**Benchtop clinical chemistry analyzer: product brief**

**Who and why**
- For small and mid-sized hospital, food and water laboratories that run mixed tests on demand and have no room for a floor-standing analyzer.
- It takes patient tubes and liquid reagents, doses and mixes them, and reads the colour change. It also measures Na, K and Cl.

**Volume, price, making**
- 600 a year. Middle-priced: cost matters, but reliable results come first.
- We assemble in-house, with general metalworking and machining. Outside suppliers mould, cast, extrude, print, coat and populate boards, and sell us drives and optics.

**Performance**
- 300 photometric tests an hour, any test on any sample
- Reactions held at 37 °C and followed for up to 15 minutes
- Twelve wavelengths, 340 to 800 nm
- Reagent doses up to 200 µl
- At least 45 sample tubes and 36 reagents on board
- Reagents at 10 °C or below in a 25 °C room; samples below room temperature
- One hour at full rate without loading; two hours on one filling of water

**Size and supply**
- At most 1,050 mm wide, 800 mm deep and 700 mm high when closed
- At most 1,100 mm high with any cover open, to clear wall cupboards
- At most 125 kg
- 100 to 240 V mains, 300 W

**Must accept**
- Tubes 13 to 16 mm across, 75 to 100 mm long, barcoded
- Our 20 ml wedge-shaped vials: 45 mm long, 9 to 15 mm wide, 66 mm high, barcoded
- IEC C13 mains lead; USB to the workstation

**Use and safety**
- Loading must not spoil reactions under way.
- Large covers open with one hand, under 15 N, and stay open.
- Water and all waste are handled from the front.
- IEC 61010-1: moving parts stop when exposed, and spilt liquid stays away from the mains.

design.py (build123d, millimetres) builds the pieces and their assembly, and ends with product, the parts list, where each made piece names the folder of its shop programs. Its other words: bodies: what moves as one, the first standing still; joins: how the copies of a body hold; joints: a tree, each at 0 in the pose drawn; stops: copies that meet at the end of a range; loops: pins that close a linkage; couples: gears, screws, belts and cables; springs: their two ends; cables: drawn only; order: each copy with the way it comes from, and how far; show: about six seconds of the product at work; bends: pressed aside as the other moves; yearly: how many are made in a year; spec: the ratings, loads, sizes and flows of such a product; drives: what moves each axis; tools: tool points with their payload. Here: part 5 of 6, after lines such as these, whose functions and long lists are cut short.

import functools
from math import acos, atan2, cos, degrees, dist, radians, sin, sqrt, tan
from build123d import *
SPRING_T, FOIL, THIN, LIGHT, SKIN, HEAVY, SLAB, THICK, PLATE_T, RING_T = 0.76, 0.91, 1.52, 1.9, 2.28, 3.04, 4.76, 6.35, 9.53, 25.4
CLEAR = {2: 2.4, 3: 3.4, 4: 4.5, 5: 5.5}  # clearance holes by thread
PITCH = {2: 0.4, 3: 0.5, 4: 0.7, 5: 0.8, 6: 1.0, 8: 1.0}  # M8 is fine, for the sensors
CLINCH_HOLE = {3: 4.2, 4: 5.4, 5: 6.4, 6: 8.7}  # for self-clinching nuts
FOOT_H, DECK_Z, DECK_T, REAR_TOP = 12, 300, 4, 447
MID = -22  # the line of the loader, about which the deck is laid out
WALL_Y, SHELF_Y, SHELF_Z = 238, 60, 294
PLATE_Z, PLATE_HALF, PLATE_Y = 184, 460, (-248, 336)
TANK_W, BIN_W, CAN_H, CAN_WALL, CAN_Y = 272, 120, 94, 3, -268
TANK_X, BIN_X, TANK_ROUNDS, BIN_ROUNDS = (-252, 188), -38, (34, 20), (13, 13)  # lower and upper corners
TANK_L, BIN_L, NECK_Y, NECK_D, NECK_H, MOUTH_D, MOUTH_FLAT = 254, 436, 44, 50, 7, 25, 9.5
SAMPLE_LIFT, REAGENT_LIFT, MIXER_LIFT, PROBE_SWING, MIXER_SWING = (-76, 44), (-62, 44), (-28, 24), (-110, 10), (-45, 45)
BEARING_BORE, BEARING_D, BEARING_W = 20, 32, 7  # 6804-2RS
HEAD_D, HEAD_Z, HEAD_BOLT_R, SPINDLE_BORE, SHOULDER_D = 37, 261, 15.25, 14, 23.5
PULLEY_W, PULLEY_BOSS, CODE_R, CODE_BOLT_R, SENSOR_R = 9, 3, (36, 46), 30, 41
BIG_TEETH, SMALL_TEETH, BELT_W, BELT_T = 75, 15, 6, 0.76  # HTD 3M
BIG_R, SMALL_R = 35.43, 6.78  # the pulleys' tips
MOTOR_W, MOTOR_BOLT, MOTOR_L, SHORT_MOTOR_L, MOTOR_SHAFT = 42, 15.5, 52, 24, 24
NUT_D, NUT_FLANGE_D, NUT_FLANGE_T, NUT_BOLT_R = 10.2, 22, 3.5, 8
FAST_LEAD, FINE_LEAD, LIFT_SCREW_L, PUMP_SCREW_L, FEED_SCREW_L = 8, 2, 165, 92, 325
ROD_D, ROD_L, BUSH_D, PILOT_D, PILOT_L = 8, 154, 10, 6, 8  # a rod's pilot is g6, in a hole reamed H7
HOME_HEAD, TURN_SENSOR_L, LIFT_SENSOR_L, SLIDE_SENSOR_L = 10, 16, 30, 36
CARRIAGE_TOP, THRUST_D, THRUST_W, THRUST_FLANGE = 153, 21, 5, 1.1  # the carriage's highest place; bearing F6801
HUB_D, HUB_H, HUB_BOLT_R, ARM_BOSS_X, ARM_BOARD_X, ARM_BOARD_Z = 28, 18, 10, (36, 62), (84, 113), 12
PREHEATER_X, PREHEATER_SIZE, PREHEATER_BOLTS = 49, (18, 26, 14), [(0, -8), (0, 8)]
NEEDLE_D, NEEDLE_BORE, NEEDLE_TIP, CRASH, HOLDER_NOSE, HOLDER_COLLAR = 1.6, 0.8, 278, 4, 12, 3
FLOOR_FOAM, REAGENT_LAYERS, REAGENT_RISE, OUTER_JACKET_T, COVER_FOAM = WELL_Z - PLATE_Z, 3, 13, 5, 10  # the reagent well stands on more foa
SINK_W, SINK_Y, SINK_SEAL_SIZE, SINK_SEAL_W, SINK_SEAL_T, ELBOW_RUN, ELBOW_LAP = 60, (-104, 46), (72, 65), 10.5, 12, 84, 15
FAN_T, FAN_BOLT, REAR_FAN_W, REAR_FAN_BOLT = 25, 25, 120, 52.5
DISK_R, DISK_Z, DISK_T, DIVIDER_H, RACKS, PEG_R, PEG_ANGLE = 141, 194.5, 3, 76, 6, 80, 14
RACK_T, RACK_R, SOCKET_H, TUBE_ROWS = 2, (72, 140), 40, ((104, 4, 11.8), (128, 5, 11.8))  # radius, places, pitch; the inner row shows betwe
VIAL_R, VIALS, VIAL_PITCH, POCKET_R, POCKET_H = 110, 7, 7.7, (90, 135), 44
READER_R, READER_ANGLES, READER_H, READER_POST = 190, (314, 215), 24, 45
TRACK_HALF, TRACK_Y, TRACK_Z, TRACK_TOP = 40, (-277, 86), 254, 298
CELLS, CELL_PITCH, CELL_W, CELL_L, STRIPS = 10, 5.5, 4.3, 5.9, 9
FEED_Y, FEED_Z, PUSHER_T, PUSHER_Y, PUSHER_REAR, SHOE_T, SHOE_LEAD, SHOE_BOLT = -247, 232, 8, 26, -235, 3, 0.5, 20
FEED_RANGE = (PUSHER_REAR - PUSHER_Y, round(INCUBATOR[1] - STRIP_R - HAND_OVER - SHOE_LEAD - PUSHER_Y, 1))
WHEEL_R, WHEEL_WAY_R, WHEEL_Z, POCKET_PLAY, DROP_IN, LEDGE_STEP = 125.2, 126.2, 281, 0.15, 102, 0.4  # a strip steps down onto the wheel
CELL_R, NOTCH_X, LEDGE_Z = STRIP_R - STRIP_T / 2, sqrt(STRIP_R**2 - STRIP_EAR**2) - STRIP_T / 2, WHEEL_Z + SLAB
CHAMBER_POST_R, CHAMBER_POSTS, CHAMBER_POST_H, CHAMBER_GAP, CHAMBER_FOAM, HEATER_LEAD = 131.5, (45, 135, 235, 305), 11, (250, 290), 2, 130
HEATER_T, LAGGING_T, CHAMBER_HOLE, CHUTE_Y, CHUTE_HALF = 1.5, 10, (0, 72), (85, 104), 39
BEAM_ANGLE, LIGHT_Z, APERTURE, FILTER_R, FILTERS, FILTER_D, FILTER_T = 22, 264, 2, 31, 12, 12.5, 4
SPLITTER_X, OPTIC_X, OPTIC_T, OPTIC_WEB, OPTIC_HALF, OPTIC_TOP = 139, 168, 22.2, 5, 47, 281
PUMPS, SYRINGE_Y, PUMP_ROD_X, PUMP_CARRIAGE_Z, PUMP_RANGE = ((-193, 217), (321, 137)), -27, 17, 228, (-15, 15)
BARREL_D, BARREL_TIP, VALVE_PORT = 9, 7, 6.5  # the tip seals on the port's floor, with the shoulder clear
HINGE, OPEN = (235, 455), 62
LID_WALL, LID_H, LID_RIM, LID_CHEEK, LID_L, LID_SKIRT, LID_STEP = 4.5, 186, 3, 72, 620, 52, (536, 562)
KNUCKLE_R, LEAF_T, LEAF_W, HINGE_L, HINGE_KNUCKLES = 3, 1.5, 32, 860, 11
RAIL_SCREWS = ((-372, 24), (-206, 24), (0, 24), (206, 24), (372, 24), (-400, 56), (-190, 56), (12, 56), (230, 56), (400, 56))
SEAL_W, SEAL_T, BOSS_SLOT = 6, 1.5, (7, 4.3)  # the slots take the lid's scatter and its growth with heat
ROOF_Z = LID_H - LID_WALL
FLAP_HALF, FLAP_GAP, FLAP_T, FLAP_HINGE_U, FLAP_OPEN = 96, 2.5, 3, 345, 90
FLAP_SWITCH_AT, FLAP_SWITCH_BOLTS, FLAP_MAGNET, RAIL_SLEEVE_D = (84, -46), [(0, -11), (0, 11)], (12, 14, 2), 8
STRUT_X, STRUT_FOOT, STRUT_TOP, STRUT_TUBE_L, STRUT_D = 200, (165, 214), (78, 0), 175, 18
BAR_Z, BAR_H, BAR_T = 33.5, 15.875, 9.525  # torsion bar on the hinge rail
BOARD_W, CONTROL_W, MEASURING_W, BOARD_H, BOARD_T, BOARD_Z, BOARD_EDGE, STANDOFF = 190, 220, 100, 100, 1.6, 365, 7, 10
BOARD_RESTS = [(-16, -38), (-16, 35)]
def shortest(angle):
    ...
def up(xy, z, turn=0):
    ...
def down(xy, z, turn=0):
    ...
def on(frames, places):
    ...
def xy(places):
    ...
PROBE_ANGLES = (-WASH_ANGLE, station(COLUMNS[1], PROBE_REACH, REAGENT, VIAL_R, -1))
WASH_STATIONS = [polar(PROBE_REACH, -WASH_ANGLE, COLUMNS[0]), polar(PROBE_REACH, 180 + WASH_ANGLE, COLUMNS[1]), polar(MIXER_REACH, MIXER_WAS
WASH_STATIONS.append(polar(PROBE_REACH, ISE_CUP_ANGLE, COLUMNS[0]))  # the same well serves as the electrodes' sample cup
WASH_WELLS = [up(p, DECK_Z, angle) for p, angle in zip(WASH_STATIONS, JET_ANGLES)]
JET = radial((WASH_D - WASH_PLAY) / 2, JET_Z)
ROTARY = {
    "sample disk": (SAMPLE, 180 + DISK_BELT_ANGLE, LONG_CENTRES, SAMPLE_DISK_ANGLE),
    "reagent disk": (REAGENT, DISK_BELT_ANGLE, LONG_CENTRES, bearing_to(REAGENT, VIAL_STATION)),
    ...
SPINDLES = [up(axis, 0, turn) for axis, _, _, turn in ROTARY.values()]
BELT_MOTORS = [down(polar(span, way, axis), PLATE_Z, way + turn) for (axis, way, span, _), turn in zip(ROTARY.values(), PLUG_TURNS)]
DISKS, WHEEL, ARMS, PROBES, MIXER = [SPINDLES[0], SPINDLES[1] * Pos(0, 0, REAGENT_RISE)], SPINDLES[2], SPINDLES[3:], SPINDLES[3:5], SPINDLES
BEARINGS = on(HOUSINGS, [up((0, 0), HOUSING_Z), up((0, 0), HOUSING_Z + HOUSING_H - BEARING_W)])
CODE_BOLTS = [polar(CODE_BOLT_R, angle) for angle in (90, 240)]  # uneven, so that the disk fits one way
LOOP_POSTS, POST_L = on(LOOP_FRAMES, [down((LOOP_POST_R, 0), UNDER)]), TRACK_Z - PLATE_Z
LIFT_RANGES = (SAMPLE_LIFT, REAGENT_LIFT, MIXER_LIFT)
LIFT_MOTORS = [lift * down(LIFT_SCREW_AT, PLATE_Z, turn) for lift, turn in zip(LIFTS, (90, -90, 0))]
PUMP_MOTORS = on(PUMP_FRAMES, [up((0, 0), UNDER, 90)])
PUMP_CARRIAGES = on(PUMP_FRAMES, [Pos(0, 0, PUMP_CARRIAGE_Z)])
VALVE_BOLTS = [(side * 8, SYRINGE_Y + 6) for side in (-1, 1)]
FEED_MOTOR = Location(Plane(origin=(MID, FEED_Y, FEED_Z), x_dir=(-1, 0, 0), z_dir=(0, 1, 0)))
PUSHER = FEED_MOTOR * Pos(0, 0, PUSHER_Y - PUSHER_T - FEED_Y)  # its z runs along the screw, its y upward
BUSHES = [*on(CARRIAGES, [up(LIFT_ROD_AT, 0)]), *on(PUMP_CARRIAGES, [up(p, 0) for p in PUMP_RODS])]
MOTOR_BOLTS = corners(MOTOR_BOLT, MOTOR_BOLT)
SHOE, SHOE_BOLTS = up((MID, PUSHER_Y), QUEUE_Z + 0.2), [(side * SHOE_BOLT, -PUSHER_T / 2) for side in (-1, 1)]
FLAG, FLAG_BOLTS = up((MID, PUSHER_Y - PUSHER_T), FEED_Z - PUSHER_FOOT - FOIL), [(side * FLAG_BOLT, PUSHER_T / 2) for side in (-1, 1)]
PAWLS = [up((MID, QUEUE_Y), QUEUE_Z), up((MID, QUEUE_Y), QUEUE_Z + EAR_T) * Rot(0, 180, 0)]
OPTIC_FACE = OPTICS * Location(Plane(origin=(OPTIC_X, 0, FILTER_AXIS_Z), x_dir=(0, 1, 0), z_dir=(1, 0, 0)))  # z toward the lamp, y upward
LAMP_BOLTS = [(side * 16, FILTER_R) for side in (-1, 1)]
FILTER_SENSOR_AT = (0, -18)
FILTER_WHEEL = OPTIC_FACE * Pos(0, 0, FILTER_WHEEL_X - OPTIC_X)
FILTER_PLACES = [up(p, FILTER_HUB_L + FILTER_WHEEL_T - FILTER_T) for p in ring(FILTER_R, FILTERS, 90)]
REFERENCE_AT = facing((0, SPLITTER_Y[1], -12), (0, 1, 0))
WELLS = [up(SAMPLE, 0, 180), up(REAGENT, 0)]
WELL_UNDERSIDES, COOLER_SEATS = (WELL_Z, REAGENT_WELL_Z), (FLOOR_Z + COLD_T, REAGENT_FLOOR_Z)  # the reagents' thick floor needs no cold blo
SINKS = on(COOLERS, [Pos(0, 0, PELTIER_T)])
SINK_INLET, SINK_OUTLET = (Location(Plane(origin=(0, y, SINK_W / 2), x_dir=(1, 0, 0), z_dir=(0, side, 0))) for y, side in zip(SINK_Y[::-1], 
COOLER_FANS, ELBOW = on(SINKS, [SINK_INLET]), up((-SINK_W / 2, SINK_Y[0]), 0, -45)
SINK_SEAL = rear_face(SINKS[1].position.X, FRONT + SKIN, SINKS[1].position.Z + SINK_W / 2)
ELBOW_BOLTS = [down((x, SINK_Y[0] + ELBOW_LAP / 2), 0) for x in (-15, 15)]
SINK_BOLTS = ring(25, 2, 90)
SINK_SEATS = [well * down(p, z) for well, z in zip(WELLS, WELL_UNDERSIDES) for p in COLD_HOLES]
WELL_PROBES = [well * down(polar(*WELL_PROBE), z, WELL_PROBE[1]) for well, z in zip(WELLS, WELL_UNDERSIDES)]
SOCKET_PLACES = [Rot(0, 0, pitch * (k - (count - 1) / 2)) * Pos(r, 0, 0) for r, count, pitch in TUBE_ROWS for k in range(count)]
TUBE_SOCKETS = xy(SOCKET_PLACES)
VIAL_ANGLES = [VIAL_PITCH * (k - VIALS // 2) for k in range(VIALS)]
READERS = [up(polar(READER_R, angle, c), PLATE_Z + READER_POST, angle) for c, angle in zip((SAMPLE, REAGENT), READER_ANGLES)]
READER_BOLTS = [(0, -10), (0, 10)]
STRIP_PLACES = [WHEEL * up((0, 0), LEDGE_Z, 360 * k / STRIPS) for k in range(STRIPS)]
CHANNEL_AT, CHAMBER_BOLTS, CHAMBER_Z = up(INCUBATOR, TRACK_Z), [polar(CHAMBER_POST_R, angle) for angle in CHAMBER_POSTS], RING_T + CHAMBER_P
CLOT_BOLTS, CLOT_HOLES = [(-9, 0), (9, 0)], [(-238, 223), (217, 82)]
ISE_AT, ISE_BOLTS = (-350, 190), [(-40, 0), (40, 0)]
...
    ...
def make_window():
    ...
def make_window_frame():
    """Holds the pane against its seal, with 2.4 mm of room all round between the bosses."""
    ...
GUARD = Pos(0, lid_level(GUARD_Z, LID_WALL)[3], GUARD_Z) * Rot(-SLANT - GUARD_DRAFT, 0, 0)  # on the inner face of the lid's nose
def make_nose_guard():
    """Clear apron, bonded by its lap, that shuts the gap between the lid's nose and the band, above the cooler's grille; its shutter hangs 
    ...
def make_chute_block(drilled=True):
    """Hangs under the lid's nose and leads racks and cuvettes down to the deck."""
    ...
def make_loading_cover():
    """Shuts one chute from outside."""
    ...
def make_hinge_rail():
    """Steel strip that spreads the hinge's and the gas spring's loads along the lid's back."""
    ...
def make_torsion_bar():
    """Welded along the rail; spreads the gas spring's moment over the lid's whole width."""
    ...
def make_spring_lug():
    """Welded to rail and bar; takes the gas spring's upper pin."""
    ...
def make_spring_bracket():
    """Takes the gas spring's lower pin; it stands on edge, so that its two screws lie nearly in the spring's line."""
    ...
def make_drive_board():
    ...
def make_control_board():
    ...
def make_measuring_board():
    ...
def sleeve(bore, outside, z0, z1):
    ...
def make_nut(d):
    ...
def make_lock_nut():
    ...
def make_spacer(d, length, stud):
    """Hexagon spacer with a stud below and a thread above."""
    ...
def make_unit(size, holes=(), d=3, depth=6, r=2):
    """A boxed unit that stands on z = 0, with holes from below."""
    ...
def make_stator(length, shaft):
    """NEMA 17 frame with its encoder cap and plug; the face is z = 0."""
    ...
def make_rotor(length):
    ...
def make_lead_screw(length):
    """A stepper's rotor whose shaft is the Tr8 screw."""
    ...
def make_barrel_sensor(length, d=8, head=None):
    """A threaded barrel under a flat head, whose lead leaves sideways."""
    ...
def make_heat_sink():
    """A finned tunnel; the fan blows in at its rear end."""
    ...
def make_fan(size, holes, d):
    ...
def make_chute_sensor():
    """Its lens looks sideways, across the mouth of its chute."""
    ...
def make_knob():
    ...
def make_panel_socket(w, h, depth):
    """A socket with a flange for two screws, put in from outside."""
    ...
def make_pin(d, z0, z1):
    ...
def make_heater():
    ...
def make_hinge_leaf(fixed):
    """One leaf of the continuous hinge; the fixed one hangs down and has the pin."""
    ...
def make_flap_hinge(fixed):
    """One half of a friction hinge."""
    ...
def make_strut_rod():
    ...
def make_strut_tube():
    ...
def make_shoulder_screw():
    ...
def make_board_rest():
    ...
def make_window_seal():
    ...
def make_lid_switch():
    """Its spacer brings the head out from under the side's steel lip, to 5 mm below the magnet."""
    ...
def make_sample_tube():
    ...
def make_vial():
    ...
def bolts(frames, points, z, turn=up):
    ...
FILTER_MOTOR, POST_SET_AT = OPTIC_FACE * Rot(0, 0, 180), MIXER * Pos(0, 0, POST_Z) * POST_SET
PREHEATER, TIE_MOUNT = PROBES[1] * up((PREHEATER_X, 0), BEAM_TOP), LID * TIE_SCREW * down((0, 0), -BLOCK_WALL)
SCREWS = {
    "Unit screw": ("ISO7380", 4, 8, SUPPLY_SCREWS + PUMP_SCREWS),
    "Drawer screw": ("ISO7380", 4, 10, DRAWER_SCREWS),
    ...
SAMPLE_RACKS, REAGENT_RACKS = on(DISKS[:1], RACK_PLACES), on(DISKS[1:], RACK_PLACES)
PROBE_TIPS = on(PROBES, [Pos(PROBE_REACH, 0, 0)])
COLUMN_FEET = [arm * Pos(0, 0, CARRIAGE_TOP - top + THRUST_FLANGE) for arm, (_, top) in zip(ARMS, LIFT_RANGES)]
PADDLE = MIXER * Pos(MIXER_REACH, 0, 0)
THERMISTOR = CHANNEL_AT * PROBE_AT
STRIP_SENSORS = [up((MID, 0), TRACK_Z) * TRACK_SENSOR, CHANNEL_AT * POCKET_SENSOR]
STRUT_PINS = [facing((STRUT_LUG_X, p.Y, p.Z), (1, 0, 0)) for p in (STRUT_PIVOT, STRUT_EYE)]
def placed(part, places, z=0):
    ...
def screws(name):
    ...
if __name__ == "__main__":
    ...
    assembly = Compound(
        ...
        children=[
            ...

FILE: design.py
            *placed(make_peltier_frame(), [well * Pos(0, 0, z) for well, z in zip(WELLS, COOLER_SEATS)]),  # Peltier frame
            *placed(make_barrel_sensor(3, 4), WELL_PROBES),  # Well thermistor
            *placed(make_heat_sink(), SINKS),  # Heat sink
            *placed(sleeve(3.2, 7, 0, 0.5), SINK_SEATS),  # Insulating washer
            *placed(sleeve(3.2, 7, 0, 0.5), SINK_SEATS, 0.5),  # Wave washer
            SINKS[0] * ELBOW * make_sink_elbow(),  # Sink elbow-1
            SINK_SEAL * make_sink_seal(),  # Sink seal-1
            *placed(make_fan(SINK_W, FAN_BOLTS, 3), COOLER_FANS),  # Fan
            REAR_FAN * make_fan(REAR_FAN_W, REAR_FAN_BOLTS, 4),  # Rear fan-1
            *placed(make_nut(4), bolts([REAR_FAN], REAR_FAN_BOLTS, 0, down)),  # Fan nut
            *placed(make_unit((26, 34, READER_H), READER_BOLTS, CLEAR[4], READER_H), READERS),  # Barcode reader
            *placed(make_disk(), DISKS, DISK_Z),  # Disk
            SPINDLES[1] * Pos(0, 0, HEAD_Z) * make_disk_riser(),  # Disk riser-1
            *placed(make_sample_rack(), SAMPLE_RACKS),  # Sample rack
            *placed(make_tube_sleeve(), on(SAMPLE_RACKS[2:3], SOCKET_PLACES), RACK_T),  # Tube sleeve
            *placed(make_reagent_rack(), REAGENT_RACKS),  # Reagent rack
            *placed(make_sample_tube(), bolts(SAMPLE_RACKS[3:4], TUBE_SOCKETS, 0)),  # Sample tube
            *placed(make_vial(), on(REAGENT_RACKS[:1], [up((0, 0), RACK_T, angle) for angle in VIAL_ANGLES])),  # Vial
            up((MID, 0), TRACK_Z) * make_track(),  # Track-1
            PUSHER * make_pusher(),  # Pusher-1
            SHOE * make_pusher_shoe(),  # Pusher shoe-1
            FLAG * make_feed_flag(),  # Feed flag-1
            *placed(make_queue_pawl(), PAWLS),  # Queue pawl
            STRIP_SENSORS[0] * make_barrel_sensor(4, 4),  # Track sensor-1
            STRIP_SENSORS[1] * make_barrel_sensor(7.5, 4),  # Strip sensor-1
            up((MID, FEED_Y), PLATE_Z) * make_feed_bracket(),  # Feed bracket-1
            FEED_MOTOR * make_stator(SHORT_MOTOR_L, 8),  # Feed motor-1
            FEED_MOTOR * make_lead_screw(FEED_SCREW_L),  # Feed screw-1
            up((MID, 0), PLATE_Z) * make_waste_chute(),  # Waste chute-1
            CHANNEL_AT * make_heating_channel(),  # Heating channel-1
            CHANNEL_AT * Pos(0, 0, -HEATER_T) * make_heater(),  # Heater-1
            CHANNEL_AT * Pos(0, 0, JACKET_Z) * make_channel_lagging(),  # Channel lagging-1
            CHANNEL_AT * Pos(0, 0, JACKET_Z) * make_channel_jacket(),  # Channel jacket-1
            *placed(make_spacer(3, CHAMBER_POST_H, 4.5), bolts([CHANNEL_AT], CHAMBER_BOLTS, RING_T)),  # Chamber spacer
            CHANNEL_AT * Pos(0, 0, CHAMBER_Z) * make_incubator_cover(),  # Incubator cover-1
            CHANNEL_AT * Pos(0, 0, CHAMBER_Z + THIN) * make_cover_lagging(),  # Cover lagging-1
            THERMISTOR * make_barrel_sensor(6, 4),  # Thermistor-1
            WHEEL * Pos(0, 0, HEAD_Z) * make_wheel_hub(),  # Wheel hub-1
            WHEEL * Pos(0, 0, WHEEL_Z) * make_incubator_wheel(),  # Incubator wheel-1
            WHEEL * Pos(0, 0, LEDGE_Z) * make_detent_ring(),  # Detent ring-1
            *placed(make_cuvette_strip(), STRIP_PLACES),  # Cuvette strip
            OPTIC_FACE * make_optical_block(),  # Optical block-1
            OPTIC_FACE * Pos(0, 0, OPTIC_T) * make_lamp_plate(),  # Lamp plate-1
            OPTIC_FACE * Pos(0, FILTER_R, OPTIC_T + HEAVY) * make_unit((42, 42, 37), [(x, 0) for x, _ in LAMP_BOLTS], CLEAR[3], 37),  # Flash lamp-1
            OPTIC_FACE * Pos(0, FILTER_R, 0) * make_splitter_block(),  # Splitter block-1
            OPTIC_FACE * Pos(0, FILTER_R, 0) * make_pin(SPLITTER_CUBE, -SPLITTER_SEAT, SPLITTER_CUBE - SPLITTER_SEAT),  # Beam splitter-1
            OPTIC_FACE * Pos(0, FILTER_R, OPTIC_WEB) * make_pin(LENS_D, -LENS_T, 0),  # Lens-1
            *placed(make_barrel_sensor(7), [CHANNEL_AT * DETECTOR_AT, OPTIC_FACE * Pos(0, FILTER_R, 0) * REFERENCE_AT]),
            FILTER_MOTOR * make_stator(SHORT_MOTOR_L, 5),  # Filter motor-1
            OPTIC_FACE * make_rotor(20),  # Filter motor rotor-1
            FILTER_WHEEL * make_filter_wheel(),  # Filter wheel-1
            *placed(make_pin(FILTER_D, 0, FILTER_T), on([FILTER_WHEEL], FILTER_PLACES)),  # Filter
            OPTIC_FACE * up(FILTER_SENSOR_AT, OPTIC_T + HEAVY) * make_barrel_sensor(3.5),  # Filter sensor-1
            *placed(sleeve(3, 4.2, 0, STANDOFF), STANDOFFS),  # Standoff
            *placed(make_board_rest(), bolts(BOARDS[:4], BOARD_RESTS, -STANDOFF)),  # Board rest
            *placed(sleeve(3, 6, 0, STANDOFF - SKIN), behind([WALL_SCREW], SKIN)),  # Board prop
            *placed(make_drive_board(), BOARDS[:3]),  # Drive board
            BOARDS[3] * make_control_board(),  # Control board-1
            BOARDS[4] * make_measuring_board(),  # Measuring board-1
            INLET * make_panel_socket(*INLET_SIZE),  # Mains inlet-1
            DATA_SOCKET * make_panel_socket(*DATA_SIZE),  # Data socket-1
            *placed(make_lid_switch(), LID_SWITCHES),  # Lid switch
            *placed(make_pin(10, -LID_RIM, 0), LID_STOPS),  # Lid stop
            Pos(0, *HINGE) * make_hinge_leaf(True),  # Fixed leaf-1
            LID * BACK * make_hinge_leaf(False),  # Lid leaf-1
            LID * make_lid(),  # Lid-1
            LID * BACK * Pos(0, KNUCKLE_R, 0) * make_hinge_rail(),  # Hinge rail-1
            LID * BACK * Pos(0, KNUCKLE_R - BAR_T / 2, BAR_Z + BAR_H / 2) * make_torsion_bar(),  # Torsion bar-1
            LID * BACK * Pos(STRUT_LUG_X, 0, 0) * make_spring_lug(),  # Spring lug-1
            *placed(sleeve(5.3, RAIL_SLEEVE_D, -LID_WALL, 0), on([LID], RAIL_WASHERS)),  # Lid rail sleeve
            *placed(sleeve(5.3, 15, 0, 1.2), on([LID], RAIL_WASHERS)),  # Lid rail washer
            *placed(make_lock_nut(), on([LID], RAIL_WASHERS), 1.2),  # Lid rail nut
            LID * Pos(0, 0, ROOF_Z - SEAL_T) * make_window_seal(),  # Window seal-1
            LID * Pos(0, 0, PANE_Z) * make_window(),  # Window-1
            LID * Pos(0, 0, PANE_Z - THIN) * make_window_frame(),  # Window frame-1
            LID * GUARD * make_nose_guard(),  # Nose guard-1
            LID * make_chute_block(),  # Chute block-1
            *placed(make_chute_sensor(), on([LID], CHUTE_SENSORS)),  # Chute sensor
            TIE_MOUNT * make_unit((12, 12, 8), [(0, 0)], depth=7),  # Tie mount-1
            *placed(make_unit((30, 13, 21)), on([LID], MAGNETS)),  # Lid magnet
            *placed(make_unit((19, 19, 4)), on([LID], CLIPS)),  # Cable clip
            *placed(make_flap_hinge(True), on([LID], FLAPS)),  # Flap hinge foot
            *placed(make_flap_hinge(False), on([LID], FLAPS)),  # Flap hinge wing
            *placed(make_loading_cover(), on([LID], FLAPS)),  # Loading cover
            *placed(make_knob(), bolts(on([LID], FLAPS), [KNOB_AT], FLAP_UNDER + FLAP_T)),  # Knob
            *placed(make_unit(FLAP_MAGNET), bolts(on([LID], FLAPS), [FLAP_SWITCH_AT], FLAP_UNDER, down)),  # Flap magnet
            *placed(make_unit((13, 32, 11), FLAP_SWITCH_BOLTS, depth=7), on([LID], FLAP_SWITCHES)),  # Flap switch
            up((STRUT_LUG_X, STRUT_FOOT[0]), PLATE_Z) * make_spring_bracket(),  # Spring bracket-1
            STRUT * make_strut_rod(),  # Gas spring rod-1
            STRUT * make_strut_tube(),  # Gas spring tube-1
            *placed(make_shoulder_screw(), STRUT_PINS),  # Spring pin
            *placed(make_nut(6), behind(STRUT_PINS[1:], SLAB)),  # Spring pin nut
            *screws("Unit screw"),  # Unit screw
            *screws("Drawer screw"),  # Drawer screw
            *screws("Pillar screw"),  # Pillar screw
            *screws("Plate screw"),  # Plate screw
            *screws("Side screw"),  # Side screw
            *screws("Panel screw"),  # Panel screw
            *screws("Toe screw"),  # Toe screw
            *screws("Rear screw"),  # Rear screw
            *screws("Cartridge screw"),  # Cartridge screw
            *screws("Code screw"),  # Code screw
            *screws("Pulley set screw"),  # Pulley set screw
            *screws("Pinion set screw"),  # Pinion set screw
            *screws("Hub set screw"),  # Hub set screw
            *screws("Post set screw"),  # Post set screw
            *screws("Dock screw"),  # Dock screw
            *screws("Catch screw"),  # Catch screw
            *screws("Shield screw"),  # Shield screw
            *screws("Can sensor screw"),  # Can sensor screw
            *screws("Cable eye screw"),  # Cable eye screw
            *screws("Motor screw"),  # Motor screw
            *screws("Nut screw"),  # Nut screw
            *screws("Rod screw"),  # Rod screw
            *screws("Plunger screw"),  # Plunger screw
            *screws("Valve screw"),  # Valve screw
            *screws("Well screw"),  # Well screw
            *screws("Long well screw"),  # Long well screw
            *screws("Cold block screw"),  # Cold block screw
            *screws("Sink screw"),  # Sink screw
            *screws("Short sink screw"),  # Short sink screw
            *screws("Elbow screw"),  # Elbow screw
            *screws("Fan screw"),  # Fan screw
            *screws("Rear fan screw"),  # Rear fan screw
            *screws("Disk screw"),  # Disk screw
            *screws("Riser screw"),  # Riser screw
            *screws("Wheel screw"),  # Wheel screw
            *screws("Detent screw"),  # Detent screw
            *screws("Shoe screw"),  # Shoe screw
            *screws("Flag screw"),  # Flag screw
            *screws("Pawl screw"),  # Pawl screw
            *screws("Service screw"),  # Service screw
            *screws("Reader screw"),  # Reader screw
            *screws("Channel screw"),  # Channel screw
            *screws("Chamber screw"),  # Chamber screw
            *screws("Track screw"),  # Track screw
            *screws("Feed motor screw"),  # Feed motor screw
            *screws("Bracket screw"),  # Bracket screw
            *screws("Strut screw"),  # Strut screw
            *screws("Optic screw"),  # Optic screw
            *screws("Lamp screw"),  # Lamp screw
            *screws("Optic foot screw"),  # Optic foot screw
            *screws("Deck screw"),  # Deck screw
            *screws("Shelf screw"),  # Shelf screw
            *screws("White hood screw"),  # White hood screw
            *screws("Grey hood screw"),  # Grey hood screw
            *screws("Rail screw"),  # Rail screw
            *screws("Deck fitting screw"),  # Deck fitting screw
            *screws("Shelf fitting screw"),  # Shelf fitting screw
            *screws("Hub screw"),  # Hub screw
            *screws("Preheater screw"),  # Preheater screw
            *screws("Level board screw"),  # Level board screw
            *screws("Arm cover screw"),  # Arm cover screw
            *screws("Mixer beam screw"),  # Mixer beam screw
            *screws("Mixer motor screw"),  # Mixer motor screw
            *screws("Board screw"),  # Board screw
            *screws("Wall screw"),  # Wall screw
            *screws("Socket screw"),  # Socket screw
            *screws("Lid switch screw"),  # Lid switch screw
            *screws("Leaf screw"),  # Leaf screw
            *screws("Lid rail screw"),  # Lid rail screw
            *screws("Window screw"),  # Window screw
            *screws("Chute block screw"),  # Chute block screw
            *screws("Chute sensor screw"),  # Chute sensor screw
            *screws("Flap hinge screw"),  # Flap hinge screw
            *screws("Flap screw"),  # Flap screw
            *screws("Flap switch screw"),  # Flap switch screw
            *screws("Knob screw"),  # Knob screw
            *screws("Tie screw"),  # Tie screw
        ]
    )


# ---------------------------------------------------------------- product


def some(piece, k, count=1):
    """The names of the k-th set of copies of a piece, counted from 0."""
    return [f"{piece}-{k * count + i + 1}" for i in range(count)]


def one(piece, k=0):
    return some(piece, k)[0]


def every(piece, count=None):
    return some(piece, 0, count or len(SCREWS[piece][-1]))


def point(place, x=0, y=0, z=0):
    return [round(v, 3) for v in (place * Pos(x, y, z)).position]


def way(place, sign=1):
    return [round(sign * v, 6) for v in place.z_axis.direction]


def thread(male, d, start, end, pitch=None):
    return {"male": male, "d": d, "pitch": pitch or PITCH[d], "from": list(start), "to": list(end)}


def tapped(points, d, z0, z1):
    return [thread(False, d, (*p, z0), (*p, z1)) for p in points]


def made(material, finish, **more):
    return {"material": material, "finish": finish, **more}


def bought(name, material, finish, grams, threads=(), **more):
    return {"bought": name, "material": material, "finish": finish, "grams": grams, **({"threads": list(threads)} if threads else {}), **more}


def spacer(material, finish, d, length, stud, grams, more=""):
    return bought(f"hexagon spacer M{d} x {length:g}, male and female, {material}{more}", material, finish, grams, [thread(True, d, (0, 0, 0), (0, 0, -stud)), *tapped([(0, 0)], d, length, length - 2 * d)])


def sensor(name, length, d=8):
    return bought(name, "stainless steel 303", "stainless steel", round(d * d * (length + 8) / 250, 1), [thread(True, d, (0, 0, 0), (0, 0, -length))])


def stepper(stator, rotor, name, grams, screw=0, lead=0):
    helix = [thread(True, 8, (0, 0, 2), (0, 0, screw), 2)] if screw else []
    return {stator: bought(name, "steel", "black paint", grams, tapped(MOTOR_BOLTS, 3, 0, -5.5)), rotor: bought(name, "stainless steel 303", "stainless steel", round(7 + 0.38 * screw), helix)}


STEEL, ALUMINIUM, SHEET_ALUMINIUM, STAINLESS, ACETAL = "steel DC01", "aluminium 6061-T6", "aluminium 5052-H32", "stainless steel 304", "acetal (POM)"
GREY, DARK, PALE, WHITE, RED, BEIGE, BLACK = "#6f7473 paint", "#5d6364 paint", "#8f9492 paint", "#f1f1ee plastic", "#b5161f plastic", "#d9d6c6 plastic", "black plastic"
PIECES = {
    **{name: made(STEEL, DARK) for name in ("Base", "Column pan", "Bulkhead", "Rear bulkhead", "Tank tray", "Bin tray", "Front panel")},
    **{name: made(STEEL, GREY) for name in ("Front band", "Rear wall", "Shelf", "Service hatch", "Hinge rail")},
    **{name: made(STEEL, PALE) for name in ("Left side", "Right side", "Rear cover")},
    "Cross beam": made("mild steel S235", DARK),
    **{name: made("mild steel S235", GREY) for name in ("Spring lug", "Torsion bar")},
    "Feed bracket": made(STEEL, "zinc steel"),
    "Spring bracket": made("mild steel S235", "zinc steel"),
    **{name: made("galvanised steel DX51D", "zinc steel") for name in ("Supply shield", "Supply drawer", "Pump drawer", "Sink elbow")},
    **{name: made(ALUMINIUM, "aluminium") for name in ("Main plate", "Pillar", "Bearing housing", "Ring spacer", "Lift carriage", "Pump carriage", "Pump head", "Arm beam", "Arm hub", "Incubator wheel", "Well collar", "Cold block")},
    **{name: made(ALUMINIUM, "black anodised aluminium") for name in ("Heating channel", "Optical block", "Lamp plate", "Splitter block", "Filter wheel")},
    **{name: made(SHEET_ALUMINIUM, "aluminium") for name in ("Sample wall", "Incubator cover")},
    **{name: made("aluminium 1050-H14", "aluminium") for name in ("Well floor", "Reagent floor", "Reagent wall")},
    **{name: made(STAINLESS, "stainless steel") for name in ("Code disk", "Feed flag", "Mixer beam", "Waste chute", "Window frame")},
    **{name: made("stainless steel 316", "stainless steel") for name in ("Needle", "Nozzle", "Paddle")},
    **{name: made("stainless steel 303", "stainless steel") for name in ("Spindle", "Paddle coupling")},
    "Crash spring": made(STAINLESS, "stainless steel"),
    "Tank catch": made("stainless spring steel 301", "stainless steel", flexible=True),
    "Needle holder": made("brass C360", "brass"),
    **{name: made("foam", "black foam") for name in ("Sample jacket", "Reagent jacket", "Floor lagging", "Cooler lagging", "Peltier frame", "Sink seal", "Channel lagging", "Channel jacket", "Cover lagging")},
    **{name: made("foam", "black foam") for name in ("Outer jacket", "Tongue lagging", "Reagent lagging", "Hatch lagging", "Service lagging")},
    **{name: made("ABS V0", WHITE) for name in ("Left deck", "Right deck", "Sample cover", "Reagent cover", "Reagent hatch", "White hood", "Arm cover", "Loading cover")},
    **{name: made("ABS V0", "#8f9492 plastic") for name in ("Lid", "Chute block", "Grey hood", "Cable duct")},
    **{name: made("ABS", BEIGE) for name in ("Disk", "Sample rack", "Tube sleeve", "Reagent rack")},
    **{name: made(ACETAL, RED) for name in ("Drip rail", "Tube guide", "Splash collar")},
    **{name: made(ACETAL, WHITE) for name in ("Pusher", "Mixer post", "Wheel hub", "Disk riser", "Wash well")},
    **{name: made(ACETAL, BLACK) for name in ("Track", "Pusher shoe", "Queue pawl")},
    "Detent ring": made(ACETAL, WHITE, flexible=True),
    **{name: made("HDPE", "#dfe3e4 plastic") for name in ("Tank", "Bin")},
    **{name: made("acrylic", "clear") for name in ("Window", "Reader pane", "Cuvette strip")},
    "Nose guard": made("PC", "clear"),
    **{name: made("FR4", "green") for name in ("Drive board", "Control board", "Measuring board", "Level board")},
}
for name, piece in PIECES.items():
    piece["folder"] = name.lower().replace(" ", "_")

SPLINE, SHORT_SPLINE = "hollow ball spline 13 x 310 with a flat and a keyed nut", "hollow ball spline 13 x 209 with a flat and a keyed nut"
GAS_SPRING, SYRINGE, FLAP_HINGE, LID_HINGE = "gas spring 8/18, filled to 220 N, stroke 100, oil damped, with eyes", "glass syringe 500 ul, stroke 30, M6 tip with PTFE end seal", "friction hinge 46 mm, 0.5 N m", "continuous hinge 64 x 1.5 x 860"
MIXER_MOTOR, THRUST = "DC motor 16 x 25, 24 V 2 W, 3 mN m", "flanged ball bearing F6801-2RS, 12 x 21 x 5"
ROD_THREADS = [*tapped([(0, 0)], 4, ROD_L + PILOT_L, ROD_L + PILOT_L - 12), *tapped([(0, 0)], 4, -PILOT_L, 12 - PILOT_L)]
PIECES |= {
    **{name: {"bought": f"{standard} {'' if standard == 'TAPPING' else 'M'}{d}x{length}"} for name, (standard, d, length, _) in SCREWS.items()},
    **{name: {"bought": size} for name, size in (("Earth stud", "STUD M4x12"), ("Earth nut", "ISO4032 M4"), ("Fan nut", "ISO4032 M4"), ("Lid rail nut", "ISO7040 M5"))},
    **{name: {"bought": size} for name, size in (("Insulating washer", "NYLON M3"), ("Wave washer", "DIN137 M3"), ("Post insert", "INSERT M4x8"))},
    **{name: {"bought": size} for name, size in (("Standoff", "STANDOFF M3x10"), ("Bearing outer", "BEARING 6804"), ("Bearing inner", "BEARING 6804"), ("Lid stop", "FOOT 10x3"), ("Spring pin nut", "ISO4032 M6"))},
    **{f"M{d} clinch nut": {"bought": f"CLINCH M{d}"} for d in CLINCH_HOLE},
    "Standby switch": {"bought": "SWITCH rocker", "finish": BLACK},
    "Long well screw": {"bought": "ISO10642 M3x30", "material": STAINLESS, "finish": "stainless steel"},  # a third of plain steel's heat leak
    **stepper("Belt motor", "Belt motor rotor", "stepper motor NEMA 17, 0.5 N m, 24 V 1.5 A, with encoder", 410),
    **stepper("Filter motor", "Filter motor rotor", "stepper motor NEMA 17 short, 0.15 N m, 24 V 0.8 A", 150),
    **stepper("Lift motor", "Lift screw", "stepper motor NEMA 17, 0.5 N m, 24 V 1.5 A, with encoder and lead screw Tr8x8 x 165", 400, LIFT_SCREW_L),
    **stepper("Syringe motor", "Syringe screw", "stepper motor NEMA 17, 0.5 N m, 24 V 1.5 A, with encoder and lead screw Tr8x2 x 92", 400, PUMP_SCREW_L),
    **stepper("Feed motor", "Feed screw", "stepper motor NEMA 17 short, 0.15 N m, 24 V 0.8 A, with lead screw Tr8x8 x 325", 145, FEED_SCREW_L),
    **{name: bought(f"flanged lead screw nut Tr8x{lead}", "phosphor bronze", "brass", 12, [thread(False, 8, (0, 0, -9.5), (0, 0, NUT_FLANGE_T), 2)]) for name, lead in (("Fast nut", FAST_LEAD), ("Fine nut", FINE_LEAD))},
    "Big pulley": bought("timing pulley HTD 3M, 75 teeth, bore 20", "aluminium", "aluminium", 85, [*tapped(CODE_BOLTS, 3, PULLEY_W, 0), thread(False, 4, (BIG_R, 0, PULLEY_W / 2), (BEARING_BORE / 2, 0, PULLEY_W / 2))]),
    "Small pulley": bought("timing pulley HTD 3M, 15 teeth, bore 5", "aluminium", "aluminium", 6, [thread(False, 3, (7, 0, PULLEY_W + 3.5), (2.5, 0, PULLEY_W + 3.5))]),
    "Long belt": bought("timing belt HTD 537-3M-6", "rubber", "black rubber", 8),
    "Short belt": bought("timing belt HTD 345-3M-6", "rubber", "black rubber", 5),
    "Probe column": bought(SPLINE, "steel", "steel", 225),
    "Probe spline nut": bought(SPLINE, "steel", "steel", 75),
    "Mixer column": bought(SHORT_SPLINE, "steel", "steel", 150),
    "Mixer spline nut": bought(SHORT_SPLINE, "steel", "steel", 75),
    "Thrust outer": bought(THRUST, "steel", "steel", 5),
    "Thrust inner": bought(THRUST, "steel", "steel", 2),
    "Guide rod": bought("hardened and ground shaft 8 x 154, one end stepped 6 x 8 and tapped M4", "steel", "steel", 61, ROD_THREADS[:1]),
    "Pump rod": bought("hardened and ground shaft 8 x 154, both ends stepped 6 x 8 and tapped M4", "steel", "steel", 62, ROD_THREADS),
    "Guide bush": bought("plain bearing bush 8 x 10 x 15", "sintered bronze", "bronze", 3),
    **{name: sensor(f"flush inductive sensor M8 x {length}, factor 1, range 3 mm, repeats to 0.02 mm, NPN, 5 V", length) for name, length in (("Home sensor", TURN_SENSOR_L), ("Lift sensor", LIFT_SENSOR_L), ("Slide sensor", SLIDE_SENSOR_L))},
    "Filter sensor": sensor("reflective optical sensor M8 x 3.5, 5 V", 3.5),
    "Photodiode": sensor("UV photodiode in an M8 housing, with coaxial lead", 7),
    "Strip sensor": sensor("reflective optical sensor M4 x 7.5, 5 V", 7.5, 4),
    "Track sensor": sensor("reflective optical sensor M4 x 4, 5 V", 4, 4),
    "Level sensor": bought("capacitive through-wall level sensor, range 15 mm, 5 V", "PBT-GF30", BLACK, 10),
    "Presence sensor": bought("optical sensor with background suppression at 9 mm, 5 V", "PBT-GF30", BLACK, 8),
    "Spline set screw": bought("set screw with dog point ISO 4028 M4 x 8", "steel", "blackened steel", 0.5, [thread(True, 4, (0, 0, 0), (0, 0, -5))]),
    "Thermistor": sensor("thermistor 10 k, M4 stud", 6, 4),
    "Well thermistor": sensor("thermistor 10 k, short M4 stud with thread sealant", 3, 4),
    "Deck spacer": spacer("steel", "zinc steel", 4, DECK_Z - DECK_T - PLATE_Z, 8, 48),
    "Shelf spacer": spacer("steel", "zinc steel", 4, SHELF_Z - PLATE_Z, 8, 47),
    "Short spacer": spacer("steel", "zinc steel", 4, POST_L, 8, 30),
    "Reader spacer": spacer("steel", "zinc steel", 4, READER_POST, 8, 19),
    "Chamber spacer": spacer("brass", "brass", 3, CHAMBER_POST_H, 4.5, 2.3),
    "Insulating spacer": spacer("PA6-GF30", BEIGE, 4, POST_L, 8, 7, ", with brass thread inserts"),
    "Level board spacer": spacer("brass", "brass", 3, ARM_BOARD_Z, 4.5, 2.5),
    "Well spacer": bought("nylon spacer 3.2 x 8 x 5", "PA6", WHITE, 0.3),
    "Long well spacer": bought("nylon spacer 3.2 x 8 x 15", "PA6", WHITE, 0.7),
    "Window seal": bought("double-sided foam glazing tape 6 x 2, pressed to 1.5", "foam", "black foam", 3),
    "Needle union": bought("push-on butt union for two 1.6 mm tubes", "silicone", "clear", 0.1),
    "Board prop": bought("threaded nylon spacer M3 x 7.7", "PA6", WHITE, 0.2, tapped([(0, 0)], 3, 0, STANDOFF - SKIN)),
    "Lid rail sleeve": bought("compression limiter 5.3 x 8 x 4.5", "steel", "zinc steel", 1),
    "Lid rail washer": bought("large washer ISO 7093 5.3 x 15 x 1.2", "steel", "zinc steel", 1.5),
    "Foot": bought("rubber foot 38 x 12 with M6 stud", "rubber", "black rubber", 20, [thread(True, 6, (0, 0, 0), (0, 0, 8))]),
    "Power supply": bought("enclosed power supply 100 to 240 V, 24 V 14.6 A 350 W, with overload protection and terminal cover", "aluminium", "aluminium", 950, tapped(SUPPLY_BOLTS, 4, 0, 6)),
    "Mains inlet": bought("power entry module IEC C14 with switch, two 5 A fuses and filter, 250 V", "PA6", BLACK, 90),
    "Data socket": bought("panel socket USB type B", "PA6", BLACK, 15),
    "Water pump": bought("diaphragm liquid pump with inlet filter, 1.5 bar relief valve and outlet manifold, 24 V 6 W, 0.3 l/min", "PP", BLACK, 220, tapped(WATER_PUMP_BOLTS, 4, 0, 6)),
    "Waste cap": bought("vented tank cap 25 with a flat and a coupling's spout", "PP", "#6b6238 plastic", 11),
    "Water cap": bought("vented tank cap 25 with a flat, a dip tube and a coupling's spout", "PP", "#6b6238 plastic", 13),
    "Cap seal": bought("silicone sleeve for a tank cap 25", "silicone", "#6b6238 rubber", 1),
    "Tank dock": bought("self-sealing blind-mate coupling, bore 5, floating 1.5 mm all round, closing spring 5 N, on a hose manifold with brass inserts", "PP", WHITE, 36, [thread(False, 3, point(p), point(p, z=-6)) for p in CATCH_TAPS]),
    "Wash jet": bought("tube fitting M3 with union nut, 0.4 orifice and thread sealant", "stainless steel 316", "stainless steel", 0.8, [thread(True, 3, (0, 0, 0), (0, 0, -5))]),
    "Drain nipple": bought("duckbill non-return valve M5 with a nipple for 3 mm bore and a sealing ring", "POM", WHITE, 0.3, [thread(True, 5, (0, 0, 0), (0, 0, -3))]),
    "Isolator": bought("flanged plastic plain bearing 6 x 8 x 6", "POM", BEIGE, 0.3),
    "Column circlip": bought("circlip DIN 471 12 x 1", "spring steel", "blackened steel", 0.5, flexible=True),
    "Cable eye": bought("screw-on nylon cable clamp for an 8 mm bundle", "PA6", WHITE, 1),
    "Wash well retainer": bought("push-on retaining clip 16 x 24", "stainless steel 304", "stainless steel", 0.8),
    "Grommet": bought("rubber grommet for a 16 mm hole in 2 mm sheet", "rubber", "black rubber", 0.6),
    "Plate grommet": bought("rubber grommet for a 25 mm hole in 10 mm plate", "rubber", "black rubber", 2),
    "Cable bush": bought("rubber cable bush for a 7 mm hole", "rubber", "black rubber", 0.2),
    "Board rest": bought("self-adhesive nylon board rest 18 x 18 x 7.7", "PA6", WHITE, 0.7),
    "Earth washer": bought("toothed lock washer DIN 6798 A 4.3", "steel", "zinc steel", 0.2),
    "Valve": bought("two-way solenoid valve on a three-port manifold, 24 V 2.5 W", "PTFE", "#d9a520 paint", 55, [*tapped([(0, SYRINGE_Y)], 6, 0, VALVE_PORT), *tapped(VALVE_BOLTS, 3, 0, 6)]),
    "Syringe barrel": bought(SYRINGE, "glass", "clear", 12, [thread(True, 6, (0, 0, 0), (0, 0, BARREL_TIP))]),
    "Syringe plunger": bought(SYRINGE, "stainless steel 316", "stainless steel", 9, tapped([(0, 0)], 3, 0, 5)),
    "Clot sensor": bought("flow-through pressure sensor 0 to 4 bar, 5 V", "PC", "#e4e2d8 plastic", 35, tapped(CLOT_BOLTS, 3, 0, 7)),

    "Electrode unit": bought("ion-selective electrode module Na K Cl with its pumps and calibrant pack, 24 V 10 W", "ABS", BEIGE, 600, tapped(ISE_BOLTS, 3, 0, 7)),
    "Peltier module": bought("sealed Peltier module 40 x 40, 24 V 40 W, with a graphite foil on each face", "ceramic", "white ceramic", 25),
    "Heat sink": bought("tunnel heat sink 60 x 60 x 150, 0.2 K/W with its fan", "aluminium", "aluminium", 800, [
        *(thread(False, 3, point(SINK_INLET, *p), point(SINK_INLET, *p, -7)) for p in FAN_BOLTS), *tapped(SINK_BOLTS + xy(ELBOW_BOLTS), 3, 0, 7),
    ]),  # fmt: skip
    "Fan": bought("fan 60 x 25 with tacho, 24 V 4 W", "PBT-GF30", BLACK, 70),
    "Rear fan": bought("fan 120 x 25 with tacho, 24 V 4 W", "PBT-GF30", BLACK, 160),
    "Preheater": bought("in-line liquid heater 24 V 6 W with thermistor and 70 C thermal cut-out, 250 ul", "PPS-GF40", BLACK, 12, tapped(PREHEATER_BOLTS, 3, 0, 7)),
    "Barcode reader": bought("fixed barcode reader 5 V 1 W", "ABS", BLACK, 40),
    "Sample tube": bought("sample tube 16 x 100", "PET", "clear", 5, prop=True),
    "Vial": bought("reagent vial 20 ml", "HDPE", "white plastic", 6, prop=True),
    "Heater": bought("silicone foil heater 24 V 50 W with 70 C thermal cut-out", "silicone", "#b5502a rubber", 30),
    "Flash lamp": bought("xenon flash lamp module 24 V 2 W, with trigger input", "aluminium", "aluminium", 110),
    "Beam splitter": bought("beam splitter in a round 10 mm mount, fused silica", "glass", "clear", 2),
    "Lens": bought("lens 10 mm, fused silica", "glass", "clear", 0.5),
    "Filter": bought("interference filter 12.5 x 4, one of twelve from 340 to 800 nm", "glass", "#7a4fa0 glass", 1.2),
    "Mixer motor": bought(MIXER_MOTOR, "steel", "steel", 22, tapped([(0, y) for _, y in MIXER_MOTOR_BOLTS], 2, 0, 3.5)),
    "Mixer motor shaft": bought(MIXER_MOTOR, "steel", "steel", 0.3),
    "Lid switch": bought("coded magnetic safety switch 24 V 0.4 A, range 8 mm, with spacer", "PBT-GF30", BLACK, 20, tapped([(-11, 0), (11, 0)], 3, 0, 7)),
    "Lid magnet": bought("self-adhesive coded magnet with spacer, 30 x 13 x 21", "PBT-GF30", BLACK, 15),
    "Flap switch": bought("coded magnetic safety switch 24 V 0.4 A, range 8 mm", "PBT-GF30", BLACK, 9, tapped(FLAP_SWITCH_BOLTS, 3, 0, 7)),
    "Flap magnet": bought("self-adhesive coded magnet 12 x 14 x 2", "PBT-GF30", BLACK, 2),
    "Knob": bought("mushroom knob 18 with M3 insert", "PA6", WHITE, 3, tapped([(0, 0)], 3, 0, 7)),
    "Tie mount": bought("cable tie mount 12 x 12 with M3 insert", "PA6", WHITE, 1.3, tapped([(0, 0)], 3, 0, 7)),
    "Cable clip": bought("self-adhesive cable tie mount 19 x 19", "PA6", WHITE, 1),
    "Chute sensor": bought("side-looking optical sensor with adjustable background suppression, 24 V 0.5 W", "ABS", BLACK, 30, tapped(CHUTE_SENSOR_BOLTS, 3, 0, 6)),
    "Fixed leaf": bought(LID_HINGE, "stainless steel 304", DARK, 400),
    "Lid leaf": bought(LID_HINGE, "stainless steel 304", DARK, 360),
    "Flap hinge foot": bought(FLAP_HINGE, "zinc", "white paint", 30, tapped(FLAP_FIXED_BOLTS, 3, LID_H - FLAP_AXIS_Z, LID_H - FLAP_AXIS_Z + 4)),
    "Flap hinge wing": bought(FLAP_HINGE, "zinc", "white paint", 25, tapped(FLAP_BOLTS, 3, -2, 2)),
    "Gas spring rod": bought(GAS_SPRING, "steel", "chrome", 70),
    "Gas spring tube": bought(GAS_SPRING, "steel", "black paint", 140),
    "Spring pin": bought("shoulder screw ISO 7379 8 x 10, M6", "steel", "blackened steel", 11, [thread(True, 6, (0, 0, 0), (0, 0, -11))]),
}

# ---- what moves, and what drives it

X, Y, Z = [1, 0, 0], [0, 1, 0], [0, 0, 1]
SIDES, RATIO = ("sample", "reagent", "mixer"), BIG_TEETH / SMALL_TEETH
COLUMN_NAMES, SPLINE_NUTS = [*every("Probe column", 2), "Mixer column-1"], [*every("Probe spline nut", 2), "Mixer spline nut-1"]
NUT_NAMES = [*every("Fast nut", 3), *every("Fine nut", 2), "Fast nut-4"]
CAPS = ["Waste cap-1", "Water cap-1"]
BELT_NAMES = [*every("Long belt", 2), *every("Short belt", 4)]
SWING_RANGES = ([a - PROBE_ANGLES[0] for a in PROBE_SWING], [shortest(180 - a - PROBE_ANGLES[1]) for a in PROBE_SWING[::-1]], MIXER_SWING)
BODIES, JOINTS, COUPLES, DRIVES, LOOPS, STOPS = {"frame": ["Base-1"]}, [], [], [], [], []


def joint(name, kind, parent, body, copies, at, axis, **more):
    BODIES[body] = copies
    JOINTS.append({"name": name, "type": kind, "on": parent, "moves": body, "at": list(at), "axis": list(axis), **more})


def screw_drive(name, follows, motor, screw, nut, place, lead, rated, peak, speed):
    """A stepper whose lead screw moves a slide."""
    joint(f"{name} screw", "hinge", "frame", f"{name} screw", [screw], point(place), way(place))
    along = sum(a * b for a, b in zip(way(place), next(j["axis"] for j in JOINTS if j["name"] == follows)))
    COUPLES.append({"follows": f"{name} screw", "drive": follows, "ratio": -along * 360 / lead, "between": [screw, nut], "starts": lead // 2})
    DRIVES.append({"joint": name, "by": [motor, screw], "rated": rated, "peak": peak, "speed": speed})


CARRIED = [
    ["Disk-1", *every("Disk screw"), *every("Sample rack", RACKS), *every("Sample tube", len(TUBE_SOCKETS)), *every("Tube sleeve", len(TUBE_SOCKETS))],
    ["Disk-2", "Disk riser-1", *every("Riser screw"), *every("Reagent rack", RACKS), *every("Vial", VIALS)],
    ["Wheel hub-1", "Incubator wheel-1", *every("Wheel screw"), "Detent ring-1", *every("Detent screw"), *every("Cuvette strip", STRIPS)],
    *([SPLINE_NUTS[k], one("Spline set screw", k)] for k in range(3)),
]
for k, name in enumerate(ROTARY):
    spindle = [one("Spindle", k), *some("Bearing inner", k, 2), one("Ring spacer", k), one("Big pulley", k), one("Pulley set screw", k), one("Code disk", k), *some("Code screw", k, 2)]
    limits = {"range": list(SWING_RANGES[k - 3]), "after": {f"{SIDES[k - 3]} lift": LIFT_RANGES[k - 3][1]}} if k > 2 else {"after": {"reagent lift": REAGENT_LIFT[1]}} if name == "reagent disk" else {}
    joint(name, "hinge", "frame", name.replace("swing", "spindle"), spindle + CARRIED[k], point(SPINDLES[k], z=PLATE_Z), Z, **limits)
    joint(f"{name} rotor", "hinge", "frame", f"{name} rotor", [one("Belt motor rotor", k), one("Small pulley", k), one("Pinion set screw", k)], point(BELT_MOTORS[k]), Z)
    COUPLES.append({"follows": f"{name} rotor", "drive": name, "between": [one("Small pulley", k), one("Big pulley", k)], "belt": BELT_NAMES[k]})
    DRIVES.append({"joint": name, "by": [one("Belt motor", k), one("Belt motor rotor", k)], "rated": 0.3 * RATIO, "peak": 0.45 * RATIO, "speed": 300 if k in (3, 4) else 180})

PROBE_PARTS = {"Arm beam": 1, "Arm hub": 1, "Arm cover": 1, "Hub screw": 3, "Level board": 1, "Level board spacer": 2, "Level board screw": 2, "Arm cover screw": 2, "Crash spring": 1, "Isolator": 1, "Hub set screw": 1}
MIXER_PARTS = ["Mixer post-1", "Post insert-1", "Post set screw-1", "Mixer beam-1", "Cable bush-1", "Mixer motor-1", *every("Mixer beam screw"), *every("Mixer motor screw")]
for k, side in enumerate(SIDES):
    arm = [c for piece, count in PROBE_PARTS.items() for c in some(piece, k, count)] if k < 2 else MIXER_PARTS
    arm = arm + ["Preheater-1", *every("Preheater screw")] if side == "reagent" else arm
    joint(f"{side} lift", "slide", f"{side} spindle", f"{side} arm", [COLUMN_NAMES[k], one("Thrust inner", k), one("Column circlip", k), *arm], point(ARMS[k], z=HEAD_Z), Z, range=list(LIFT_RANGES[k]))
    carriage = [one("Lift carriage", k), one("Thrust outer", k), one("Guide bush", k), NUT_NAMES[k], *some("Nut screw", k, 2)]
    joint(f"{side} carriage", "slide", "frame", f"{side} carriage", carriage, point(BUSHES[k]), Z, range=list(LIFT_RANGES[k]))
    LOOPS.append({"between": [f"{side} carriage", f"{side} arm"], "at": point(COLUMN_FEET[k], z=-THRUST_W / 2), "axis": Z})
    screw_drive(f"{side} lift", f"{side} carriage", one("Lift motor", k), one("Lift screw", k), NUT_NAMES[k], LIFT_MOTORS[k], FAST_LEAD, 60, 120, 250)
for k, side in enumerate(SIDES[:2]):
    joint(f"{side} crash", "slide", f"{side} arm", f"{side} needle", [one("Needle holder", k), one("Needle", k), one("Nozzle", k), *["Needle union-1"] * k], point(PROBE_TIPS[k], z=BEAM_TOP), Z, range=[0, CRASH])
    STOPS += [{"joint": f"{side} crash", "at": at, "between": [one("Needle holder", k), one(other, k)]} for at, other in ((0, "Isolator"), (CRASH, "Level board"))]
    carriage = [one("Pump carriage", k), one("Syringe plunger", k), one("Plunger screw", k), NUT_NAMES[3 + k], *some("Nut screw", 3 + k, 2), one("Guide bush", 3 + 2 * k), one("Guide bush", 4 + 2 * k)]
    joint(f"{side} syringe", "slide", "frame", f"{side} plunger", carriage, point(PUMP_CARRIAGES[k], y=SYRINGE_Y), Z, range=list(PUMP_RANGE))
    screw_drive(f"{side} syringe", f"{side} syringe", one("Syringe motor", k), one("Syringe screw", k), NUT_NAMES[3 + k], PUMP_MOTORS[k], FINE_LEAD, 100, 250, 30)
    tank = ("waste tank", "water tank")[k]
    joint(tank, "slide", "frame", tank, [one("Tank", k), CAPS[k], one("Cap seal", k)], point(TANKS[k]), [0, -1, 0], range=[0, TANK_L], comes_out=True, lifts_off=True, holds_by=[one("Tank catch", 2 * k), CAPS[k]])
    STOPS.append({"joint": tank, "at": 0, "between": [CAPS[k], one("Tank dock", k)]})
joint("bin", "slide", "frame", "bin", ["Bin-1"], (BIN_X, CAN_Y, CAN_Z), [0, -1, 0], range=[0, BIN_L], comes_out=True, lifts_off=True)
joint("paddle", "hinge", "mixer arm", "paddle", ["Mixer motor shaft-1", "Paddle coupling-1", "Paddle-1"], point(PADDLE, z=MIXER_FOOT), Z)
DRIVES.append({"joint": "paddle", "by": ["Mixer motor-1", "Mixer motor shaft-1"], "rated": 0.003, "peak": 0.008, "speed": 12000})
joint("feed", "slide", "frame", "pusher", ["Pusher-1", "Pusher shoe-1", *every("Shoe screw"), "Feed flag-1", *every("Flag screw"), NUT_NAMES[5], *some("Nut screw", 5, 2)], point(PUSHER), Y, range=list(FEED_RANGE))
screw_drive("feed", "feed", "Feed motor-1", "Feed screw-1", NUT_NAMES[5], FEED_MOTOR, FAST_LEAD, 20, 45, 100)
joint("filter wheel", "hinge", "frame", "filter wheel", ["Filter motor rotor-1", "Filter wheel-1", "Pinion set screw-7", *every("Filter", FILTERS)], point(FILTER_WHEEL), way(OPTIC_FACE))
DRIVES.append({"joint": "filter wheel", "by": ["Filter motor-1", "Filter motor rotor-1"], "rated": 0.1, "peak": 0.15, "speed": 300})

LID_PARTS = ["Lid-1", "Lid leaf-1", "Hinge rail-1", "Torsion bar-1", "Spring lug-1", "Spring pin-2", "Spring pin nut-1", "Window-1", "Window frame-1", "Chute block-1", *every("Chute sensor", 3), *every("Lid magnet", 2), *every("Cable clip", len(CLIPS)), *every("Flap hinge foot", 3)]
LID_PARTS += ["Window seal-1", "Nose guard-1", "Tie mount-1", *every("Flap switch", 3), *(c for piece in ("Lid rail sleeve", "Lid rail washer", "Lid rail nut") for c in every(piece, len(RAIL_SCREWS)))]
LID_PARTS += [c for piece in ("Lid rail screw", "Window screw", "Chute block screw", "Chute sensor screw", "Flap hinge screw", "Flap switch screw", "Tie screw") for c in every(piece)]
# The spring holds the lid open and lets it lie shut: the lid rises by itself over the last third, and below that sinks into the spring's damping
joint("lid", "hinge", "frame", "lid", LID_PARTS, (0, *HINGE), X, range=[0, OPEN], holds_by=["Gas spring tube-1", "Gas spring rod-1"])
joint("spring pivot", "hinge", "frame", "spring rod", ["Gas spring rod-1"], STRUT_PIVOT, X, range=[-10, 20])
joint("spring stroke", "slide", "spring rod", "spring tube", ["Gas spring tube-1"], STRUT_EYE, way(STRUT), range=[-100, 0])
LOOPS.append({"between": ["spring tube", "lid"], "at": list(STRUT_EYE), "axis": X})
STOPS += [{"joint": "lid", "at": OPEN, "between": ["Lid-1", "Lid stop-1"]}, {"joint": "lid", "at": 0, "between": ["Gas spring tube-1", "Gas spring rod-1"]}]
for k, name in enumerate(("sample flap", "cuvette flap", "reagent flap")):
    wing = one("Flap hinge wing", k)
    joint(name, "hinge", "lid", name, [*(one(piece, k) for piece in ("Loading cover", "Flap magnet", "Knob", "Knob screw")), wing, *some("Flap screw", k, 2)], point(LID * FLAPS[k]), [-1, 0, 0], range=[0, FLAP_OPEN], after={"lid": OPEN}, holds_by=[wing, one("Flap hinge foot", k)])

# ---- joins without a thread

CLINCH_NUTS = []  # name, sheet and place
for sheet, d, places in CLINCHED:
    count = sum(name.startswith(f"M{d}") for name, _, _ in CLINCH_NUTS)
    CLINCH_NUTS += [(one(f"M{d} clinch nut", count + k), sheet, place) for k, place in enumerate(places)]
RESTS = every("Board rest", 4 * len(BOARD_RESTS))
FLOORS, FLOOR_FOAMS = ["Well floor-1", "Reagent floor-1"], every("Floor lagging", 1 + REAGENT_LAYERS)
JOINS = [
    *([c, "Base-1", "weld"] for c in [*BULKHEAD_NAMES, *every("Cross beam", 2), *every("Column pan", 2)]),
    *([c, beam, "weld"] for c in [*every("Tank tray", 2), "Bin tray-1"] for beam in every("Cross beam", 2)),
    *([one("Bearing outer", k), one("Bearing housing", k // 2), "glue"] for k in range(len(BEARINGS))),
    *([one("Bearing inner", k), one("Spindle", k // 2), "press"] for k in range(len(BEARINGS))),
    *([one(part, k), one("Lift carriage", k), how] for k in range(3) for part, how in (("Thrust outer", "glue"), ("Guide bush", "press"))),
    *([one("Column circlip", k), column, "snap"] for k, column in enumerate(COLUMN_NAMES)),
    *([one("Isolator", k), one("Arm beam", k), "press"] for k in range(2)),
    *([nut, sheet, "press"] for nut, sheet, _ in CLINCH_NUTS),
    *([one("Earth stud", k), one(panel), "press"] for k, (panel, _, _) in enumerate(EARTHS.values())),
    *([one("Guide bush", 3 + k), one("Pump carriage", k // 2), "press"] for k in range(4)),
    *([one("Wash well retainer", k), one("Wash well", k), "clamp"] for k in range(len(WASH_STATIONS))),
    *([c, "Rear wall-1", "glue"] for c in RESTS),
    *([c, "Rear wall-1", "press"] for c in every("Standoff", len(STANDOFFS))),
    *([one("Cap seal", k), c, "press"] for k, cap in enumerate(CAPS) for c in (cap, one("Tank", k))),
    *([one("Needle", k), one(piece, k), "solder"] for k in range(2) for piece in ("Needle holder", "Nozzle")),
    *([c, FLOORS[k], "weld"] for k, side in enumerate(("Sample", "Reagent")) for c in (f"{side} wall-1", one("Well collar", k))),
    *([f"{side} jacket-1", f"{side} wall-1", "glue"] for side in ("Sample", "Reagent")),
    *([foam, host, "glue"] for foam, host in zip(FLOOR_FOAMS, [*FLOORS, *FLOOR_FOAMS[1:]])),
    *([c, "Cold block-1", "glue"] for c in ("Peltier frame-1", *every("Cooler lagging", 2))),
    *([c, "Reagent floor-1", "glue"] for c in ("Peltier frame-2", "Tongue lagging-1", "Outer jacket-1")),
    *([one("Flap magnet", k), one("Loading cover", k), "glue"] for k in range(3)),
    *([c, "Filter wheel-1", "glue"] for c in every("Filter", FILTERS)),
    *([c, "Lid-1", "glue"] for c in every("Lid magnet", 2) + every("Cable clip", len(CLIPS))),
    *([c, "Disk-1", "rests"] for c in every("Sample rack", RACKS)),
    *([c, "Disk-2", "rests"] for c in every("Reagent rack", RACKS)),
    *([c, "Disk-1", "rests"] for c in every("Sample tube", len(TUBE_SOCKETS))),
    *([c, "Sample rack-3", "rests"] for c in every("Tube sleeve", len(TUBE_SOCKETS))),
    *([c, "Reagent rack-1", "rests"] for c in every("Vial", VIALS)),
    *([c, "Incubator wheel-1", "rests"] for c in every("Cuvette strip", STRIPS)),
    ["Sample cover-1", "Left deck-1", "rests"],
    ["Reagent cover-1", "Right deck-1", "rests"],
    ["Reagent hatch-1", "Reagent cover-1", "rests"],
    ["Reagent lagging-1", "Reagent cover-1", "glue"],
    ["Hatch lagging-1", "Reagent hatch-1", "glue"],
    ["Service lagging-1", "Service hatch-1", "glue"],
    ["Reader pane-1", "Reagent wall-1", "glue"],
    *(["Window seal-1", c, "glue"] for c in ("Lid-1", "Window-1")),
    ["Nose guard-1", "Lid-1", "glue"],
    ["Needle union-1", "Needle-2", "press"],
    ["Paddle-1", "Paddle coupling-1", "solder"],
    ["Mixer motor shaft-1", "Paddle coupling-1", "glue"],
    ["Cable bush-1", "Mixer beam-1", "press"],
    ["Standby switch-1", "Front panel-1", "snap"],
    ["Heater-1", "Heating channel-1", "glue"],
    ["Channel lagging-1", "Heater-1", "glue"],
    ["Channel jacket-1", "Heating channel-1", "glue"],
    ["Cover lagging-1", "Incubator cover-1", "glue"],
    ["Sink seal-1", "Front band-1", "glue"],
    ["Post insert-1", "Mixer post-1", "press"],
    ["Lens-1", "Optical block-1", "glue"],
    ["Beam splitter-1", "Splitter block-1", "glue"],
    ["Lid stop-1", "Left side-1", "glue"],
    ["Lid stop-2", "Right side-1", "glue"],
    ["Torsion bar-1", "Hinge rail-1", "weld"],
    *(["Spring lug-1", c, "weld"] for c in ("Hinge rail-1", "Torsion bar-1")),
]

# ---- order of assembly

ABOVE, BELOW, AHEAD, BEHIND, LEFT, RIGHT = Z, [0, 0, -1], [0, -1, 0], Y, [-1, 0, 0], X


def put(copies, side=None, travel=400, **more):
    step = {"put": [copies] if isinstance(copies, str) else list(copies), **more}
    return [step | {"from": list(side), "travel": travel} if side else step]


def group(name, steps, side=None, travel=400, **more):
    return [{"group": name, "steps": steps}, *put("@" + name, side, travel, **more)]


def along_axes(copies, travel):
    """One step for each side that these copies come from."""
    steps = {}
    for copy, side in copies:
        steps.setdefault(tuple(side), []).append(copy)
    return [step for side, names in steps.items() for step in put(names, side, travel)]


def drive_in(piece, first=0, count=None, travel=None):
    """Steps for a run of screws, each along its own axis."""
    length, places = SCREWS[piece][2:]
    return along_axes([(one(piece, k), way(places[k])) for k in range(first, first + count if count else len(places))], travel or length + 25)


def with_inserts(sheet):
    """A sheet, then its clinch nuts and earth studs."""
    steps = put(sheet) + along_axes([(nut, way(place)) for nut, host, place in CLINCH_NUTS if host == sheet], 20)
    for piece, sign in (("Earth stud", -1), ("Earth washer", 1), ("Earth nut", 1)):
        steps += along_axes([(one(piece, k), way(place, sign)) for k, (panel, place, _) in enumerate(EARTHS.values()) if one(panel) == sheet], 20)
    return steps


def wash_wells(which):
    steps = put([one("Wash well", k) for k in which], ABOVE) + put([one("Wash well retainer", k) for k in which], BELOW)
    return steps + along_axes([(one("Wash jet", k), way(WASH_WELLS[k] * JET)) for k in which], 12)
